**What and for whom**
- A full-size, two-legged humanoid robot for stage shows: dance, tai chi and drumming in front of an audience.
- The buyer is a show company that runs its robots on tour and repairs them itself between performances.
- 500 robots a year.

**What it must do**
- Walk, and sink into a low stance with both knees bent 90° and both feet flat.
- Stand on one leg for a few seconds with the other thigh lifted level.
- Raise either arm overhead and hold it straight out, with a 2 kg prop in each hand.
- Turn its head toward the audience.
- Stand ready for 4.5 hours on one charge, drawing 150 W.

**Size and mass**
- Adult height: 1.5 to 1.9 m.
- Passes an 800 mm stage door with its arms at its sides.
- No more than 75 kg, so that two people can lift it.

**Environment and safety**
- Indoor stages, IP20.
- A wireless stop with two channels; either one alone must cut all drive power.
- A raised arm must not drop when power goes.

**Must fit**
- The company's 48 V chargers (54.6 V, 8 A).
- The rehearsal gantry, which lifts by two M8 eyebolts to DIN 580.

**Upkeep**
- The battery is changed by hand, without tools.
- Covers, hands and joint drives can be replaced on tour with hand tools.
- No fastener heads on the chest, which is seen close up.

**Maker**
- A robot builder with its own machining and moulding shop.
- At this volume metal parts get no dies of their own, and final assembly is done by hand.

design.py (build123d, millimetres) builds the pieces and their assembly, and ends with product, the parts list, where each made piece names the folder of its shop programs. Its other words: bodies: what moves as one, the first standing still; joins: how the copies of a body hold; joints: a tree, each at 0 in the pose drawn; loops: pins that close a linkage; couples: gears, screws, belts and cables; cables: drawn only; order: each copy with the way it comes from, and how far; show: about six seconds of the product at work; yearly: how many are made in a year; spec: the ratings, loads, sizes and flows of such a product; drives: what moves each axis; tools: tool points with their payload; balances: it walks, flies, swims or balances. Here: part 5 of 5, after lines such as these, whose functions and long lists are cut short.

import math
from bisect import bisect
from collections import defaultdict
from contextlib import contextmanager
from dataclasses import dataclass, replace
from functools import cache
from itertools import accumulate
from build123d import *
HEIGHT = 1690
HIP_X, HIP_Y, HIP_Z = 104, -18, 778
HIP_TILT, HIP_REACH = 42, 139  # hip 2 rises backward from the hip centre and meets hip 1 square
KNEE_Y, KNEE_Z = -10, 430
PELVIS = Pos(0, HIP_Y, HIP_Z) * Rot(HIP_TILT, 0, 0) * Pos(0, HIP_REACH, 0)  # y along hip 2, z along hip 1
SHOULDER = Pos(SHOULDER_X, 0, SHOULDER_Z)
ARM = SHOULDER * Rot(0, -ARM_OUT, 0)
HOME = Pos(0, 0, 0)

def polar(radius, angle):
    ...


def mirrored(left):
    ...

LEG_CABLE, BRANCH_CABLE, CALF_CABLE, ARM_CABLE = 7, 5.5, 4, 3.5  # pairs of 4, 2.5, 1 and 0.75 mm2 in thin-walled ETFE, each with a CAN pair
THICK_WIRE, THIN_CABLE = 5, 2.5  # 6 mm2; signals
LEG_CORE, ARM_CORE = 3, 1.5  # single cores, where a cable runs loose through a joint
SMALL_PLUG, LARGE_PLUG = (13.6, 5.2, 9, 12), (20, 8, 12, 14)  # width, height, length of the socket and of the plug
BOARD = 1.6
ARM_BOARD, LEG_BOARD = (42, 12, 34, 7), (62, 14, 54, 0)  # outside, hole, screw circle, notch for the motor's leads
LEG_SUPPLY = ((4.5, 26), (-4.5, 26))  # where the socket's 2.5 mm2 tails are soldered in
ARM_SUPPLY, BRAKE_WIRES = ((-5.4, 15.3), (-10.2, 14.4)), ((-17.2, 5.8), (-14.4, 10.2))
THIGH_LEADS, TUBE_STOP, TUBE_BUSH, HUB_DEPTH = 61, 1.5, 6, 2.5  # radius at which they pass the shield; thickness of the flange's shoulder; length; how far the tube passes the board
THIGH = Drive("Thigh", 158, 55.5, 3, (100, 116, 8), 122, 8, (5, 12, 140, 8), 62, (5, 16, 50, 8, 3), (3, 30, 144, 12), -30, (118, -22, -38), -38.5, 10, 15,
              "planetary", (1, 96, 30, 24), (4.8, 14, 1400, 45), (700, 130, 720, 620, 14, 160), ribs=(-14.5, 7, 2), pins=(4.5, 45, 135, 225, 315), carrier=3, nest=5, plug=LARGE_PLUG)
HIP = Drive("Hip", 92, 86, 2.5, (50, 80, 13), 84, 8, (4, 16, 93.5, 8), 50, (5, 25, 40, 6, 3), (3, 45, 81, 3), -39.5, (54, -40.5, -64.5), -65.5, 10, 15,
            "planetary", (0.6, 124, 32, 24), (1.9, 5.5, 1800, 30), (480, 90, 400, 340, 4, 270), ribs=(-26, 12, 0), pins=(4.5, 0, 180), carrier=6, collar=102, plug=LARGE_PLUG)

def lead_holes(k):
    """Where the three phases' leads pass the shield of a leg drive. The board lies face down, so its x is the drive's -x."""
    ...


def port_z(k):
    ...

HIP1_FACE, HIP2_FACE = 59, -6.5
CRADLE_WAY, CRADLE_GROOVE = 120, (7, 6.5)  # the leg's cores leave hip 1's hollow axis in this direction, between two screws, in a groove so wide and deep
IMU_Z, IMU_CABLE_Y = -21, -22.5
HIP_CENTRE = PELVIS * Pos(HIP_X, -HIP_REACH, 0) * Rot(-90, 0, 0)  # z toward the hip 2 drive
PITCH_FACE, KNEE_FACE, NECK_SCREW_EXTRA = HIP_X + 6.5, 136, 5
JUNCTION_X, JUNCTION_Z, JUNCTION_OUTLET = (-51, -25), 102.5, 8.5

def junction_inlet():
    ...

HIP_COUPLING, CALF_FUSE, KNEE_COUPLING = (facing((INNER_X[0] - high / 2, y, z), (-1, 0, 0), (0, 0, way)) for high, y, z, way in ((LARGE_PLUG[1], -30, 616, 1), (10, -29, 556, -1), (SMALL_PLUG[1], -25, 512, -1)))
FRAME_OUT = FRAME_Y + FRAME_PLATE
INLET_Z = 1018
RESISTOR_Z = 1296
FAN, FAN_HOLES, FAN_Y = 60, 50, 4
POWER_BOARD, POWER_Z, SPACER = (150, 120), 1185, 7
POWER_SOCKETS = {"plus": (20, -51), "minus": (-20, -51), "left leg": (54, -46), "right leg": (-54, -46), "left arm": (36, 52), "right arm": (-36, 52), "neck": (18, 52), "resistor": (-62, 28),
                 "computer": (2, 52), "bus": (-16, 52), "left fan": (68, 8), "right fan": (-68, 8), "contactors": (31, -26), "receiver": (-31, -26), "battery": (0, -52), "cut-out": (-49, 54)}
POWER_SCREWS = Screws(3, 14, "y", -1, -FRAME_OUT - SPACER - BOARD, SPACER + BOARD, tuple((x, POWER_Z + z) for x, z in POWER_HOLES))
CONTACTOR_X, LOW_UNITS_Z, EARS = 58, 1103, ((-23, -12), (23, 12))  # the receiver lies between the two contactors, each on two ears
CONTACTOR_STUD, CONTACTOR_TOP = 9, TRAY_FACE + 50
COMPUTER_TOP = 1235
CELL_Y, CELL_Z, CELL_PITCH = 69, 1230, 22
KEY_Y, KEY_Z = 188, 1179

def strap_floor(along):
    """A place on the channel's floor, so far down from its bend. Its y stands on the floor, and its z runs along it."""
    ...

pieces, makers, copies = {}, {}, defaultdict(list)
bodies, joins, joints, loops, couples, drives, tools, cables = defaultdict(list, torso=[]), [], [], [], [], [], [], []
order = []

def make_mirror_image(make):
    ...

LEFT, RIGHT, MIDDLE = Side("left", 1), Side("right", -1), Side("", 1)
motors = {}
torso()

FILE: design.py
def placed(name):
    make, *sizes = makers[name]
    shape = shape_of(make, *sizes)
    return [shape.moved(place) for place in copies[name]]


@cache
def shape_of(make, *sizes):
    return mirrored(shape_of(sizes[0])) if make is make_mirror_image else make(*sizes)


# ================================================================ harness
# Every drive has a keyed socket in its cap, and each leg parts at the junction on its hip ring and at two couplings on its thigh. The cores that run through a hollow drive are part of it: threaded on the bench, then given their plug.
# Ties and the plugs on the power board are left out
BEND = 3.1  # radius, in diameters


def cable(s, d, *corners, finish="black rubber"):
    """A cable round corners (link, point), given for the left side."""
    points = [s.vector(p) for _, p in corners]
    ways = [(b - a).normalized() for a, b in zip(points, points[1:])]
    through = [[corners[0][0], points[0], ways[0]]]
    for (link, _), p, a, b in zip(corners[1:], points[1:], ways, ways[1:]):
        half = math.radians(a.get_angle(b)) / 2
        lead, sag = BEND * d * math.tan(half), BEND * d * (1 / math.cos(half) - 1)
        middle = [[link, p + (b - a).normalized() * sag, (a + b).normalized()]] if half > 0.4 else []
        through += [[link, p - a * lead, a], *middle, [link, p + b * lead, b]] if half > 0.01 else [[link, p, a]]
    cables.append({"d": d, "finish": finish, "through": [*through, [corners[-1][0], points[-1], ways[-1]]]})


def cores(s, d, across, *corners, colours=("red", "black", "blue"), twist=0):
    """Two loose cores and the twisted CAN pair, side by side. Nothing grips them inside a joint, so that its twist spreads over their whole length. twist: at each corner that runs straight on."""
    points = [p for _, p in corners]
    ways = [(b - a).normalized() for a, b in zip(points, points[1:])]
    groove = across.cross(ways[0]) * s.sign * math.sqrt(0.8 * d + 0.64)
    for size, offset, colour in zip((d, d, ARM_CORE), (across * (d / 2 + 0.05), across * (-d / 2 - 0.05), groove), colours):
        run = [points[0] + offset]
        for p, a, b in zip(points[1:], ways, [*ways[1:], ways[-1]]):
            offset = offset.rotate(Axis((0, 0, 0), a), twist * (a.dot(b) > 0.9999))
            slide = offset.dot(b) / (1 + a.dot(b))
            run.append(p + offset - a * slide)
            offset = offset - (a + b) * slide
        cable(s, size, *((link, p) for (link, _), p in zip(corners, run)), finish=f"{colour} rubber")


def on(link, at, *points):
    return [(link, (at * Pos(p)).position) for p in points]


def socket(name, beyond):
    """From that far beyond a drive's plug, into it."""
    _, k, at, fixed, *_ = motors[name]
    return on(fixed, at * Pos(0, k.port_face + k.plug[3], port_z(k)), (0, beyond, 0), (0, 0, 0))


def onward(s, name, beyond, *corners, **more):
    """From a drive's board through its tube, to that far beyond its output, and on. In an arm they first lie in a slack half turn under the cap."""
    _, k, at, fixed, moving, _ = motors[s(name)]
    face, arm_drive = k.board_z - BOARD, k.board is ARM_BOARD
    under = face - (4.9 if arm_drive else 5.6)
    x, y = (sum(pair) / 2 for pair in zip(*ARM_SUPPLY))
    start = [(-x, y, face), (-x, y, under), (-8, 16.6, under), (-18.5, 5, under), (-17, -10, under), (0, -19, under)] if arm_drive else [(0, LEG_SUPPLY[0][1], face - 2), (0, 17, under)]
    *start, across = [(s.sign * u, v, w) for u, v, w in (*start, (-0.11, -0.99, 0) if arm_drive else (1, 0, 0))]  # a right limb's drives are no mirror images
    across = (at * Pos(across)).position - at.position
    cores(s, ARM_CORE if arm_drive else LEG_CORE, across, *on(fixed, at, *start, (0, 0, under), (0, 0, k.gear_end)), *on(moving, at, (0, 0, k.roller_end), (0, 0, beyond)), *corners, **more)


def plug(name, *corners):
    """From a plug on the power board, out to the front, and on round corners (x, y, z)."""
    x, z = POWER_SOCKETS[name]
    return on("torso", HOME, (x, POWER_SCREWS.head - 4, POWER_Z + z), (x, corners[0][1], POWER_Z + z), *corners)


def downward(name, *corners):
    """From a socket or a lug at the power board's lower edge."""
    x, z = POWER_SOCKETS[name]
    return on("torso", HOME, (x, POWER_SCREWS.head - 5, POWER_Z + z), (x, POWER_SCREWS.head - 5, corners[0][2]), *corners[1:])


def leg_harness(s):
    """The supply runs through the hollow axes of hip 1 and hip 2, so that neither changes its length."""
    cradle, ring_link, thigh, shin = (s(n) for n in ("hip cradle", "hip ring", "thigh", "shin"))
    cable(s, LEG_CABLE, *downward("left leg", (0, 0, 1040), (21, -58, 973.8)), *socket(s("hip 1"), 24))
    x, y = polar(46, CRADLE_WAY)  # one cradle serves both legs, so the right one's groove points outward
    sunk, port = CRADLE_GROOVE[1] - 2.6, HIP2_FACE - port_z(HIP)
    over_the_drum = ((s.sign * x, y, HIP1_FACE - sunk), (-34, 62, 44), (-69, port, 20))
    onward(s, "hip 1", sunk, *on(cradle, PELVIS * Pos(HIP_X, 0, 0), *over_the_drum), *socket(s("hip 2"), 10), colours=["black"] * 3, twist=30 * s.sign)
    onward(s, "hip 2", HIP_REACH + HIP2_FACE - JUNCTION_Z, *on(ring_link, HIP_CENTRE * junction_inlet(), (0, LARGE_PLUG[3], 0)))
    x, low = PITCH_FACE - HIP_X + port_z(THIGH), JUNCTION_Z - 6
    cable(s, BRANCH_CABLE, *on(ring_link, HIP_CENTRE, (x, 0, low)), socket(s("hip pitch"), 0)[1])
    on_the_floor = [(strap_floor(along) * Pos(0, LEG_CABLE / 2, 0)).position for along in (-46, -13, 13, 40)]  # through the strap's jaws; above them a bow gives the hip its slack
    cable(s, LEG_CABLE, *on(ring_link, HIP_CENTRE, (x, JUNCTION_OUTLET, low), (x, JUNCTION_OUTLET, 88), (-54, 5, 70), (-54, -10, 20)),
          *on(thigh, HOME, (49, HIP_Y - 6, HIP_Z - 8), *on_the_floor), *on(thigh, HIP_COUPLING, (0, LARGE_PLUG[3] + 17, 0), (0, LARGE_PLUG[3], 0)))
    from_hip = on(thigh, HIP_COUPLING, (0, -LARGE_PLUG[2], 0), (0, -LARGE_PLUG[2] - 20, 0))
    cable(s, BRANCH_CABLE, *from_hip, *on(thigh, HOME, (101, -76, 584), (160, -80, 600), (170, 18, 645)), *socket(s("knee"), 16))
    cable(s, CALF_CABLE, from_hip[0], *on(thigh, CALF_FUSE, (0, -12, 0)))
    cable(s, CALF_CABLE, *on(thigh, CALF_FUSE, (0, 12, 0)), *on(thigh, KNEE_COUPLING, (0, -SMALL_PLUG[2], 0)))
    cable(s, CALF_CABLE, *on(thigh, KNEE_COUPLING, (0, SMALL_PLUG[3], 0)), *on(thigh, HOME, (105, -25, 484), (94.5, KNEE_Y + 5, 446)), *on(shin, HOME, (94.5, KNEE_Y - 11, 421), (103, -37, 409), (104, -44, 362)), *socket(s("ankle pitch"), 14))
    cable(s, CALF_CABLE, *socket(s("ankle pitch"), 15)[::-1], *on(shin, HOME, (124, -62, 322), (106, -58, 280)), *socket(s("ankle roll"), 14))


def arm_harness(s):
    yoke, upper, elbow, forearm = (s(n) for n in ("shoulder yoke", "upper arm", "elbow link", "forearm link"))
    cable(s, ARM_CABLE, *plug("left arm", (36, -72, 1262), (36, -6, 1262)), *socket(s("shoulder pitch"), 16))
    onward(s, "shoulder pitch", 6.3, *on(yoke, SHOULDER, (-40.2, 21, 0), (-37.7, 21.5, 12), (-34.5, 8, 27), (-36, 10, 37), (-38.6, 26, 38.6)), *socket(s("shoulder roll"), 6))
    onward(s, "shoulder roll", 8.5, *on(upper, ARM, (0, -48.5, -44.5), (0, 20, -47), (0, 49, -52)), *socket(s("arm twist"), 6.3))
    onward(s, "arm twist", 25, *on(elbow, ARM, (0, -9, -199)), *socket(s("elbow"), 7))
    onward(s, "elbow", 5.4, *socket(s("forearm twist"), 6.8))
    cable(s, THIN_CABLE, *plug("left fan", (84, -68, 1193), (103, -50, 1193), (103, FAN_Y - FAN / 2, 1193)))


def torso_wiring():
    m, face, lug, inner, outer = MIDDLE, -FRAME_OUT, CONTACTOR_TOP, CONTACTOR_X - CONTACTOR_STUD, CONTACTOR_X + CONTACTOR_STUD
    wire = lambda d, *corners, **more: cable(m, d, *on("torso", HOME, *corners), **more)
    for across, colour in ((-3.6, "red rubber"), (3.6, "black rubber")):
        wire(THICK_WIRE, (across, 72, 1120), (across, 94, 1120), (across, 94, CELL_Z - 76), finish=colour)
    wire(THICK_WIRE, (-3.6, FRAME_OUT, 1120), (-3.6, 24, 1120), (-40, 20, 1122), (-outer, lug, LOW_UNITS_Z), finish="red rubber")
    wire(THICK_WIRE, (-inner, lug, LOW_UNITS_Z), (inner, lug, LOW_UNITS_Z), finish="red rubber")
    cable(m, THICK_WIRE, *downward("plus", (0, 0, 1084), (12, -59.6, 1050), (12, 0, 1046), (outer, lug, 1070), (outer, lug, LOW_UNITS_Z)), finish="red rubber")
    cable(m, THICK_WIRE, *downward("minus", (0, 0, 1084), (-12, -59.6, 1050), (-12, 0, 1046), (3.6, 26, 1080), (3.6, 26, 1120), (3.6, FRAME_OUT, 1120)), finish="black rubber")
    cable(m, ARM_CABLE, *plug("neck", (18, -72, 1262), (18, -8, 1262), (52, 0, 1320)), *socket("neck", 13))
    for name, x in (("computer", 2), ("bus", -16)):
        cable(m, ARM_CABLE, *plug(name, (x, -72, 1262), (x, -26, 1262), (x, -26, COMPUTER_TOP)))
    for x in (-44, 44):
        cable(m, LEG_CORE, *plug("resistor", (-62, -78, 1250), (x * 1.4 if x < 0 else 0, -78, 1272), (x * 1.4, -78, RESISTOR_Z), (x * 1.4, face - 12, RESISTOR_Z), (x, face - 12, RESISTOR_Z)), finish="red rubber")
    cable(m, THIN_CABLE, *plug("cut-out", (-49, -72, 1258), (-16, -72.5, 1272), (-16, -72.5, RESISTOR_Z - 6)))
    for x in (CONTACTOR_X, -CONTACTOR_X):
        cable(m, THIN_CABLE, *plug("contactors", (31, -70, 1135), (38, -70, 1100), (38, -70, 1052), (6, -60, 1036), (6, -18, 1036), (x, -18, 1050), (x, -18, LOW_UNITS_Z - 20)))
    cable(m, THIN_CABLE, *plug("receiver", (-31, -70, 1135), (-38, -70, 1100), (-38, -70, 1052), (-6, -60, 1036), (-6, -30, 1036), (-9, -28, LOW_UNITS_Z - 22)))
    cable(m, ARM_CABLE, *plug("battery", (0, -72, 1062), (0, -10, 1042), (0, 22, 1075), (-9, 28, 1114), (-9, FRAME_OUT, 1114)))
    cable(m, ARM_CABLE, *plug("battery", (0, -72, 1062), (0, -10, 1036), (0, 20, INLET_Z), (0, FRAME_OUT, INLET_Z)))
    wire(THIN_CABLE, (0, KEY_Y, KEY_Z), (0, CELL_Y + 83, KEY_Z))
    wire(THIN_CABLE, (30, -24, 1135), (30, -12, 1120), (28, -10, 1066), (5, -20, 1066), (5, face - 9, 1066), (5, face - 9, 1087))
    cable(m, THIN_CABLE, *on("torso", HOME, (-30, -24, 1135), (-30, -12, 1120), (-26, -12, 1040), (0, -25, 985)), *on("torso", PELVIS, (0, IMU_CABLE_Y, 130), (0, IMU_CABLE_Y, IMU_Z + 9)))


def motor_leads(s, k, at, fixed):
    y, top, coils = k.lead_y, k.board_z - BOARD, k.stator[2]
    if k.board is ARM_BOARD:
        cable(s, 2.4, *on(fixed, at, (0, y - 0.8 * k.brake, coils), (0, y - 0.8 * k.brake, top)), finish="red rubber")
    for u, v in [(s.sign * u, v) for u, v in lead_holes(k)] * (k.board is LEG_BOARD):  # one lead for each phase, 1.5 mm2
        inward = lambda r, z: (u * r / THIGH_LEADS, v * r / THIGH_LEADS, z)
        run = [inward(THIGH_LEADS + 1, coils + 1.5), inward(THIGH_LEADS + 1, k.shield - 5), inward(37, k.shield - 5), inward(32.5, top - 1.4), inward(26.75, top - 1.4)] if k.flat else [(u, v, coils), (u, v, top)]
        cable(s, 2, *on(fixed, at, *run), finish="red rubber")
    if k.brake:
        cable(s, 1, *on(fixed, at, (0, -18.4, k.shield + 6), (0, y + 1.6, k.shield + 1), (0, y + 1.6, top)), finish="blue rubber")


for side in (LEFT, RIGHT):
    leg_harness(side)
    arm_harness(side)
torso_wiring()
for motor in motors.values():
    motor_leads(*motor[:4])


def pose(**angles):
    """Angles by joint: one for both sides, or (left, right)."""
    move = {}
    for key, value in angles.items():
        name = key.replace("_", " ")
        move.update({name: value} if key == "neck" else dict(zip((LEFT(name), RIGHT(name)), value if isinstance(value, tuple) else (value, value))))
    return move


SHOW = [
    {"move": pose(hip_pitch=25, knee=50, ankle_pitch=-25, shoulder_pitch=60, elbow=50, forearm_twist=-80), "seconds": 1.3},
    {"move": pose(hip_1=(30, 36), hip_2=(29, 25), hip_pitch=(46, 37), knee=(75, 15), ankle_pitch=(-26, 24), ankle_roll=5, shoulder_pitch=(62, 16), shoulder_roll=(32, 50), arm_twist=(-80, 45), elbow=(105, 19), forearm_twist=(50, 0), neck=-45), "seconds": 1.6},
    {"move": pose(hip_1=(15, 0), hip_2=(-10, 0), hip_pitch=(85, 8), knee=(100, 16), ankle_pitch=(20, -8), ankle_roll=0, shoulder_pitch=(20, 140), shoulder_roll=(70, 15), arm_twist=(50, 0), elbow=(30, 60), forearm_twist=(90, -90), neck=40), "seconds": 1.7},
    {"move": pose(hip_1=0, hip_2=0, hip_pitch=0, knee=0, ankle_pitch=0, shoulder_pitch=0, shoulder_roll=0, arm_twist=0, elbow=0, forearm_twist=0, neck=0), "seconds": 1.6},
]


if __name__ == "__main__":
    assembly = Compound(children=[
        *placed("Pelvis plate"),  # Pelvis plate
        *placed("Dowel 3x6"),  # Dowel 3x6
        *placed("Dowel 4x8"),  # Dowel 4x8
        *placed("Hip housing"),  # Hip housing
        *placed("Hip bearing housing"),  # Hip bearing housing
        *placed("Bearing shim 80"),  # Bearing shim 80
        *placed("Bearing shim 50"),  # Bearing shim 50
        *placed("Roller bearing 50 outer ring"),  # Roller bearing 50 outer ring
        *placed("Roller bearing 50 inner ring"),  # Roller bearing 50 inner ring

        *placed("Output flange 50"),  # Output flange 50
        *placed("Hip cable tube"),  # Hip cable tube
        *placed("Lip seal 50"),  # Lip seal 50
        *placed("Hip reducer case"),  # Hip reducer case
        *placed("Hip planet carrier"),  # Hip planet carrier
        *placed("Hip sun gear"),  # Hip sun gear
        *placed("Hip stator"),  # Hip stator
        *placed("Hip rotor shaft"),  # Hip rotor shaft
        *placed("Tube bush 10"),  # Tube bush 10
        *placed("Bearing 6802 outer ring"),  # Bearing 6802 outer ring
        *placed("Bearing 6802 inner ring"),  # Bearing 6802 inner ring
        *placed("Hip magnet ring"),  # Hip magnet ring
        *placed("Hip end shield"),  # Hip end shield
        *placed("Rotor encoder ring 15"),  # Rotor encoder ring 15
        *placed("Leg gap pad"),  # Leg gap pad
        *placed("Leg driver board"),  # Leg driver board
        *placed("Screw M2x6"),  # Screw M2x6
        *placed("Output encoder ring 10"),  # Output encoder ring 10
        *placed("Set screw M2x2"),  # Set screw M2x2
        *placed("Large socket"),  # Large socket
        *placed("Hip cap"),  # Hip cap
        *placed("Screw M3x45"),  # Screw M3x45
        *placed("Spring pin 4.5x26"),  # Spring pin 4.5x26
        *placed("Screw M4x16"),  # Screw M4x16
        *placed("Hip cradle"),  # Hip cradle
        *placed("Bearing 6902 outer ring"),  # Bearing 6902 outer ring
        *placed("Bearing 6902 inner ring"),  # Bearing 6902 inner ring
        *placed("Screw M5x25"),  # Screw M5x25
        *placed("Large plug"),  # Large plug
        *placed("Pelvis rear frame"),  # Pelvis rear frame
        *placed("Screw M4x12"),  # Screw M4x12
        *placed("Inertial sensor"),  # Inertial sensor
        *placed("Screw M2.5x8"),  # Screw M2.5x8
        *placed("Pelvis cheek"),  # Pelvis cheek
        *placed("Screw M5x12"),  # Screw M5x12
        *placed("Torso front plate"),  # Torso front plate
        *placed("Shoulder mount"),  # Shoulder mount
        *placed("Shoulder housing"),  # Shoulder housing
        *placed("Bearing shim 51"),  # Bearing shim 51
        *placed("Bearing shim 40"),  # Bearing shim 40
        *placed("Roller bearing 40 outer ring"),  # Roller bearing 40 outer ring
        *placed("Roller bearing 40 inner ring"),  # Roller bearing 40 inner ring
        *placed("Output flange 40 long"),  # Output flange 40 long
        *placed("Shoulder cable tube"),  # Shoulder cable tube
        *placed("Lip seal 40"),  # Lip seal 40
        *placed("Shoulder reducer case"),  # Shoulder reducer case
        *placed("Shoulder flexspline"),  # Shoulder flexspline
        *placed("Shoulder wave generator"),  # Shoulder wave generator
        *placed("Countersunk screw M3x12"),  # Countersunk screw M3x12
        *placed("Shoulder stator"),  # Shoulder stator
        *placed("Shoulder rotor shaft"),  # Shoulder rotor shaft
        *placed("Tube bush 8"),  # Tube bush 8
        *placed("Bearing 6801 outer ring"),  # Bearing 6801 outer ring
        *placed("Bearing 6801 inner ring"),  # Bearing 6801 inner ring
        *placed("Shoulder magnet ring"),  # Shoulder magnet ring
        *placed("Brake disc"),  # Brake disc
        *placed("Brake body"),  # Brake body
        *placed("Shoulder end shield"),  # Shoulder end shield
        *placed("Rotor encoder ring 12"),  # Rotor encoder ring 12
        *placed("Arm gap pad"),  # Arm gap pad
        *placed("Arm driver board"),  # Arm driver board
        *placed("Output encoder ring 8"),  # Output encoder ring 8
        *placed("Small socket"),  # Small socket
        *placed("Shoulder cap"),  # Shoulder cap
        *placed("Screw M2.5x50"),  # Screw M2.5x50
        *placed("Spring pin 3.5x22"),  # Spring pin 3.5x22
        *placed("Small plug"),  # Small plug
        *placed("Neck mount"),  # Neck mount
        *placed("Forearm housing"),  # Forearm housing
        *placed("Bearing shim 31"),  # Bearing shim 31
        *placed("Bearing shim 20"),  # Bearing shim 20
        *placed("Roller bearing 20 outer ring"),  # Roller bearing 20 outer ring
        *placed("Roller bearing 20 inner ring"),  # Roller bearing 20 inner ring
        *placed("Output flange 20"),  # Output flange 20
        *placed("Forearm cable tube"),  # Forearm cable tube
        *placed("Lip seal 20"),  # Lip seal 20
        *placed("Forearm reducer case"),  # Forearm reducer case
        *placed("Forearm flexspline"),  # Forearm flexspline
        *placed("Forearm wave generator"),  # Forearm wave generator
        *placed("Countersunk screw M3x8"),  # Countersunk screw M3x8
        *placed("Forearm stator"),  # Forearm stator
        *placed("Forearm rotor shaft"),  # Forearm rotor shaft
        *placed("Tube bush 6"),  # Tube bush 6
        *placed("Bearing 6800 outer ring"),  # Bearing 6800 outer ring
        *placed("Bearing 6800 inner ring"),  # Bearing 6800 inner ring
        *placed("Forearm magnet ring"),  # Forearm magnet ring
        *placed("Forearm end shield"),  # Forearm end shield
        *placed("Rotor encoder ring 10"),  # Rotor encoder ring 10
        *placed("Output encoder ring 6"),  # Output encoder ring 6
        *placed("Forearm cap"),  # Forearm cap
        *placed("Screw M2.5x35"),  # Screw M2.5x35
        *placed("Spring pin 3.5x18"),  # Spring pin 3.5x18
        *placed("Screw M3x10"),  # Screw M3x10
        *placed("Electronics tray"),  # Electronics tray
        *placed("Computer"),  # Computer
        *placed("Screw M3x6"),  # Screw M3x6
        *placed("Contactor"),  # Contactor
        *placed("Stop receiver"),  # Stop receiver
        *placed("Screw M3x8"),  # Screw M3x8
        *placed("Side web"),  # Side web
        *placed("Fan"),  # Fan
        *placed("Screw M3x20"),  # Screw M3x20
        *placed("Board spacer"),  # Board spacer
        *placed("Power board"),  # Power board
        *placed("Screw M3x14"),  # Screw M3x14
        *placed("Brake resistor"),  # Brake resistor
        *placed("Screw M4x10"),  # Screw M4x10
        *placed("Speaker"),  # Speaker
        *placed("Torso back plate"),  # Torso back plate
        *placed("Battery socket"),  # Battery socket
        *placed("Charging inlet"),  # Charging inlet
        *placed("Battery pin"),  # Battery pin
        *placed("Battery latch stud"),  # Battery latch stud
        *placed("Hip ring"),  # Hip ring
        *placed("Hip junction"),  # Hip junction
        *placed("Screw M5x30"),  # Screw M5x30
        *placed("Thigh housing"),  # Thigh housing
        *placed("Bearing shim 116"),  # Bearing shim 116
        *placed("Bearing shim 100"),  # Bearing shim 100
        *placed("Roller bearing 100 outer ring"),  # Roller bearing 100 outer ring
        *placed("Roller bearing 100 inner ring"),  # Roller bearing 100 inner ring
        *placed("Output flange 100"),  # Output flange 100
        *placed("Thigh cable tube"),  # Thigh cable tube
        *placed("Lip seal 100"),  # Lip seal 100
        *placed("Thigh reducer case"),  # Thigh reducer case
        *placed("Thigh planet carrier"),  # Thigh planet carrier
        *placed("Thigh sun gear"),  # Thigh sun gear
        *placed("Countersunk screw M4x10"),  # Countersunk screw M4x10
        *placed("Thigh stator"),  # Thigh stator
        *placed("Thigh rotor shaft"),  # Thigh rotor shaft
        *placed("Thigh rotor cup"),  # Thigh rotor cup
        *placed("Countersunk screw M3x6"),  # Countersunk screw M3x6
        *placed("Thigh magnet ring"),  # Thigh magnet ring
        *placed("Thigh end shield"),  # Thigh end shield
        *placed("Thigh cap"),  # Thigh cap
        *placed("Screw M3x30"),  # Screw M3x30
        *placed("Large flat socket"),  # Large flat socket
        *placed("Thigh cap lid"),  # Thigh cap lid
        *placed("Button screw M2.5x6"),  # Button screw M2.5x6
        *placed("Spring pin 4.5x16"),  # Spring pin 4.5x16
        *placed("Left thigh inner plate"),  # Left thigh inner plate
        *placed("Screw M5x16"),  # Screw M5x16
        *placed("Large coupling socket"),  # Large coupling socket
        *placed("Small coupling socket"),  # Small coupling socket
        *placed("Calf fuse"),  # Calf fuse
        *placed("Dowel 8x14"),  # Dowel 8x14
        *placed("Left thigh outer plate"),  # Left thigh outer plate
        *placed("Knee crank"),  # Knee crank
        *placed("Knee link"),  # Knee link
        *placed("Link bush"),  # Link bush
        *placed("Lug washer"),  # Lug washer
        *placed("Screw M5x20"),  # Screw M5x20
        *placed("Foot plate"),  # Foot plate
        *placed("Foot bracket"),  # Foot bracket
        *placed("Screw M5x10"),  # Screw M5x10
        *placed("Ankle cross"),  # Ankle cross
        *placed("Ankle bearing race"),  # Ankle bearing race
        *placed("Ankle bearing ball"),  # Ankle bearing ball
        *placed("Ankle pin"),  # Ankle pin
        *placed("Ankle roll cap"),  # Ankle roll cap
        *placed("Heel post"),  # Heel post
        *placed("Heel pin"),  # Heel pin
        *placed("Shoe"),  # Shoe
        *placed("Tapping screw 2.9x13"),  # Tapping screw 2.9x13
        *placed("Sole"),  # Sole
        *placed("Left shin frame"),  # Left shin frame
        *placed("Calf housing"),  # Calf housing
        *placed("Output flange 40"),  # Output flange 40
        *placed("Calf cable tube"),  # Calf cable tube
        *placed("Calf reducer case"),  # Calf reducer case
        *placed("Calf planet carrier"),  # Calf planet carrier
        *placed("Calf sun gear"),  # Calf sun gear
        *placed("Calf stator"),  # Calf stator
        *placed("Calf rotor shaft"),  # Calf rotor shaft
        *placed("Calf magnet ring"),  # Calf magnet ring
        *placed("Calf end shield"),  # Calf end shield
        *placed("Calf cap"),  # Calf cap
        *placed("Screw M2.5x30"),  # Screw M2.5x30
        *placed("Spring pin 3.5x16"),  # Spring pin 3.5x16
        *placed("Ankle crank"),  # Ankle crank
        *placed("Ankle fork"),  # Ankle fork
        *placed("Ankle cap"),  # Ankle cap
        *placed("Lug pin"),  # Lug pin
        *placed("Knee shim"),  # Knee shim
        *placed("Knee bearing cup"),  # Knee bearing cup
        *placed("Knee bearing cone"),  # Knee bearing cone
        *placed("Knee shaft"),  # Knee shaft
        *placed("Knee washer"),  # Knee washer
        *placed("Countersunk screw M5x12"),  # Countersunk screw M5x12
        *placed("Standoff M3x10"),  # Standoff M3x10
        *placed("Left shin front cover"),  # Left shin front cover
        *placed("Countersunk screw M3x10"),  # Countersunk screw M3x10
        *placed("Left shin back cover"),  # Left shin back cover
        *placed("Long pushrod"),  # Long pushrod
        *placed("Crank rod end"),  # Crank rod end
        *placed("Crank rod end ball"),  # Crank rod end ball
        *placed("Thin nut M6"),  # Thin nut M6
        *placed("Heel rod end"),  # Heel rod end
        *placed("Heel rod end ball"),  # Heel rod end ball
        *placed("Rod end spacer"),  # Rod end spacer
        *placed("Pin cap"),  # Pin cap
        *placed("Countersunk screw M6x22"),  # Countersunk screw M6x22
        *placed("Button screw M6x25"),  # Button screw M6x25
        *placed("Short pushrod"),  # Short pushrod
        *placed("Left thigh strap"),  # Left thigh strap
        *placed("Standoff M3x40"),  # Standoff M3x40
        *placed("Standoff M3x30"),  # Standoff M3x30
        *placed("Standoff M3x25"),  # Standoff M3x25
        *placed("Standoff M3x20"),  # Standoff M3x20
        *placed("Left thigh front cover"),  # Left thigh front cover
        *placed("Standoff M3x45"),  # Standoff M3x45
        *placed("Left thigh back cover"),  # Left thigh back cover
        *placed("Left thigh pad"),  # Left thigh pad
        *placed("Left outer knee cover"),  # Left outer knee cover
        *placed("Left inner knee cover"),  # Left inner knee cover
        *placed("Right thigh inner plate"),  # Right thigh inner plate
        *placed("Right thigh outer plate"),  # Right thigh outer plate
        *placed("Right knee link"),  # Right knee link
        *placed("Right shin frame"),  # Right shin frame
        *placed("Right shin front cover"),  # Right shin front cover
        *placed("Right shin back cover"),  # Right shin back cover
        *placed("Right thigh strap"),  # Right thigh strap
        *placed("Right thigh front cover"),  # Right thigh front cover
        *placed("Right thigh back cover"),  # Right thigh back cover
        *placed("Right thigh pad"),  # Right thigh pad
        *placed("Right outer knee cover"),  # Right outer knee cover
        *placed("Right inner knee cover"),  # Right inner knee cover
        *placed("Front shell"),  # Front shell
        *placed("Insert M4"),  # Insert M4
        *placed("Belt insert"),  # Belt insert
        *placed("Back shell"),  # Back shell
        *placed("Left vent"),  # Left vent
        *placed("Right vent"),  # Right vent
        *placed("Back hatch"),  # Back hatch
        *placed("Collar"),  # Collar
        *placed("Hoist plug"),  # Hoist plug
        *placed("Battery case"),  # Battery case
        *placed("Battery plug"),  # Battery plug
        *placed("Cell block"),  # Cell block
        *placed("Battery latch"),  # Battery latch
        *placed("Battery lid"),  # Battery lid
        *placed("Power key"),  # Power key
        *placed("Battery handle"),  # Battery handle
        *placed("Shoulder yoke"),  # Shoulder yoke
        *placed("Screw M4x22"),  # Screw M4x22
        *placed("Arm twist sleeve"),  # Arm twist sleeve
        *placed("Elbow housing"),  # Elbow housing
        *placed("Bearing shim 41"),  # Bearing shim 41
        *placed("Bearing shim 30"),  # Bearing shim 30
        *placed("Roller bearing 30 outer ring"),  # Roller bearing 30 outer ring
        *placed("Roller bearing 30 inner ring"),  # Roller bearing 30 inner ring
        *placed("Output flange 30"),  # Output flange 30
        *placed("Elbow cable tube"),  # Elbow cable tube
        *placed("Lip seal 30"),  # Lip seal 30
        *placed("Elbow reducer case"),  # Elbow reducer case
        *placed("Elbow flexspline"),  # Elbow flexspline
        *placed("Elbow wave generator"),  # Elbow wave generator
        *placed("Elbow stator"),  # Elbow stator
        *placed("Elbow rotor shaft"),  # Elbow rotor shaft
        *placed("Elbow magnet ring"),  # Elbow magnet ring
        *placed("Elbow end shield"),  # Elbow end shield
        *placed("Elbow cap"),  # Elbow cap
        *placed("Screw M3x16"),  # Screw M3x16
        *placed("Arm carrier"),  # Arm carrier
        *placed("Screw M4x8"),  # Screw M4x8
        *placed("Left elbow bracket"),  # Left elbow bracket
        *placed("Screw M3x25"),  # Screw M3x25
        *placed("Forearm sleeve"),  # Forearm sleeve
        *placed("Forearm hub"),  # Forearm hub
        *placed("Screw M2.5x16"),  # Screw M2.5x16
        *placed("Left forearm bracket"),  # Left forearm bracket
        *placed("Spring pin 3.5x12"),  # Spring pin 3.5x12
        *placed("Forearm shell"),  # Forearm shell
        *placed("Prop eye"),  # Prop eye
        *placed("Left palm"),  # Left palm
        *placed("Wrist stud"),  # Wrist stud
        *placed("Finger link"),  # Finger link
        *placed("Fingertip"),  # Fingertip
        *placed("Countersunk screw M2.5x8"),  # Countersunk screw M2.5x8
        *placed("Cable guard"),  # Cable guard
        *placed("Left outer elbow sleeve"),  # Left outer elbow sleeve
        *placed("Left inner elbow sleeve"),  # Left inner elbow sleeve
        *placed("Shoulder top cover"),  # Shoulder top cover
        *placed("Left arm front cover"),  # Left arm front cover
        *placed("Insert M3"),  # Insert M3
        *placed("Left arm back cover"),  # Left arm back cover
        *placed("Right elbow bracket"),  # Right elbow bracket
        *placed("Right forearm bracket"),  # Right forearm bracket
        *placed("Right palm"),  # Right palm
        *placed("Right outer elbow sleeve"),  # Right outer elbow sleeve
        *placed("Right inner elbow sleeve"),  # Right inner elbow sleeve
        *placed("Right arm front cover"),  # Right arm front cover
        *placed("Right arm back cover"),  # Right arm back cover
        *placed("Neck hub"),  # Neck hub
        *placed("Neck back"),  # Neck back
        *placed("Neck front"),  # Neck front
        *placed("Visor"),  # Visor
        *placed("Left head shell"),  # Left head shell
        *placed("Left ear panel"),  # Left ear panel
        *placed("Right head shell"),  # Right head shell
        *placed("Right ear panel"),  # Right ear panel
    ])

product = {
    "name": "Humanoid",
    "yearly": 500,
    "pieces": pieces,
    "bodies": dict(bodies),
    "joins": joins,
    "joints": joints,  # each range is its axis's own; run alone, a limb meets the body or the other leg sooner, and the controller keeps them apart
    "loops": loops,
    "couples": couples,
    "drives": drives,
    "tools": tools,
    "balances": True,
    # Rails
    #   48 V battery (13S4P, 19.2 Ah, 120 A peak, own protection board, fuses and thermistor, switched by the key in its lid): blade plug, 6 mm2 pair, two contactors in series, power board.
    #   48 V drives, fused on the power board: 40 A for each leg (4 mm2, 45 A plugs), with 15 A in the thigh for the two calf drives (1 mm2); 10 A for each arm (0.75 mm2); 3 A for the neck.
    #     The controller keeps what is drawn from the supply to 30 A a leg (60 A for 2 s), 8 A an arm and 110 A in all. The motors' peak currents flow only between bridge and winding:
    #     the knee's 270 N m take 45 A there, and 43 A from the supply at full speed.
    #   48 V logic: the battery's second, 15 A output. It takes the charger's 8 A from the inlet behind the hatch, and feeds the precharge and the power board's two 12 V 5 A converters,
    #     each behind its own fuse: one for the computer (3.75 A), one for both fans, the stop receiver and the coils (1 A).
    #   In each drive: 12 V for the gates, 5 V for the optical reader and 3.3 V for the logic, made on its driver board.
    # Loads and inputs
    #   23 motors: three leads each to the bridge on the driver board behind the end shield (leg board 45 A peak, arm board 9 A peak), with a shunt and an amplifier in each phase.
    #   46 encoders, both on the driver board, with no cable: a magnetic sensor over the ring on the rotor, and an optical reader under the code disc on the output's tube.
    #   8 brakes (shoulder pitch and roll, arm twist, elbow): two leads each to the arm board's brake switch; they close without power.
    #   Driver boards: one hybrid cable for each limb and the neck (48 V pair and CAN FD pair), from the power board, through the hollow axes of the arms and of hip 1 and hip 2, and past the other joints.
    #     Each bus ends in 120 ohm at the computer and on its last driver board, whose solder jumper is closed.
    #   Computer: its 12 V cable and the cable of the five CAN buses and the contactors' auxiliary contacts, both from the power board; the inertial sensor and the speaker hang on its own cables.
    #   Fans: one lead each from the power board.
    #   Stop: each of the wireless receiver's two relays feeds the coils of one contactor and of one precharge relay. The contactors are in series, and so are the precharge relays: either channel cuts all drives.
    #     On release the drives charge through a slow 1 A fuse and 4.7 ohm, all on the power board, and a comparator closes the second contactor at 80 % of the battery's voltage.
    #     There the resistor passes 52 W from an empty battery (39 V), and the 23 idle driver boards take 25 W.
    #   Brake resistor: two leads to the power board's chopper, which runs on the drives' own rail and switches it in above 57 V (38 A, 2.2 kW), also when the contactors are open.
    #     A 15 A fuse clears a shorted chopper in about a second. The resistor's thermal switch, on a lead of its own, lies in the supply of all coils.
    "cables": cables,
    "order": order,
    "show": SHOW,
    "spec": {"size": [None, None, HEIGHT], "grams": 64000, "volts": 48, "watts": 150, "ip": 20, "run_hours": 4.5},
}
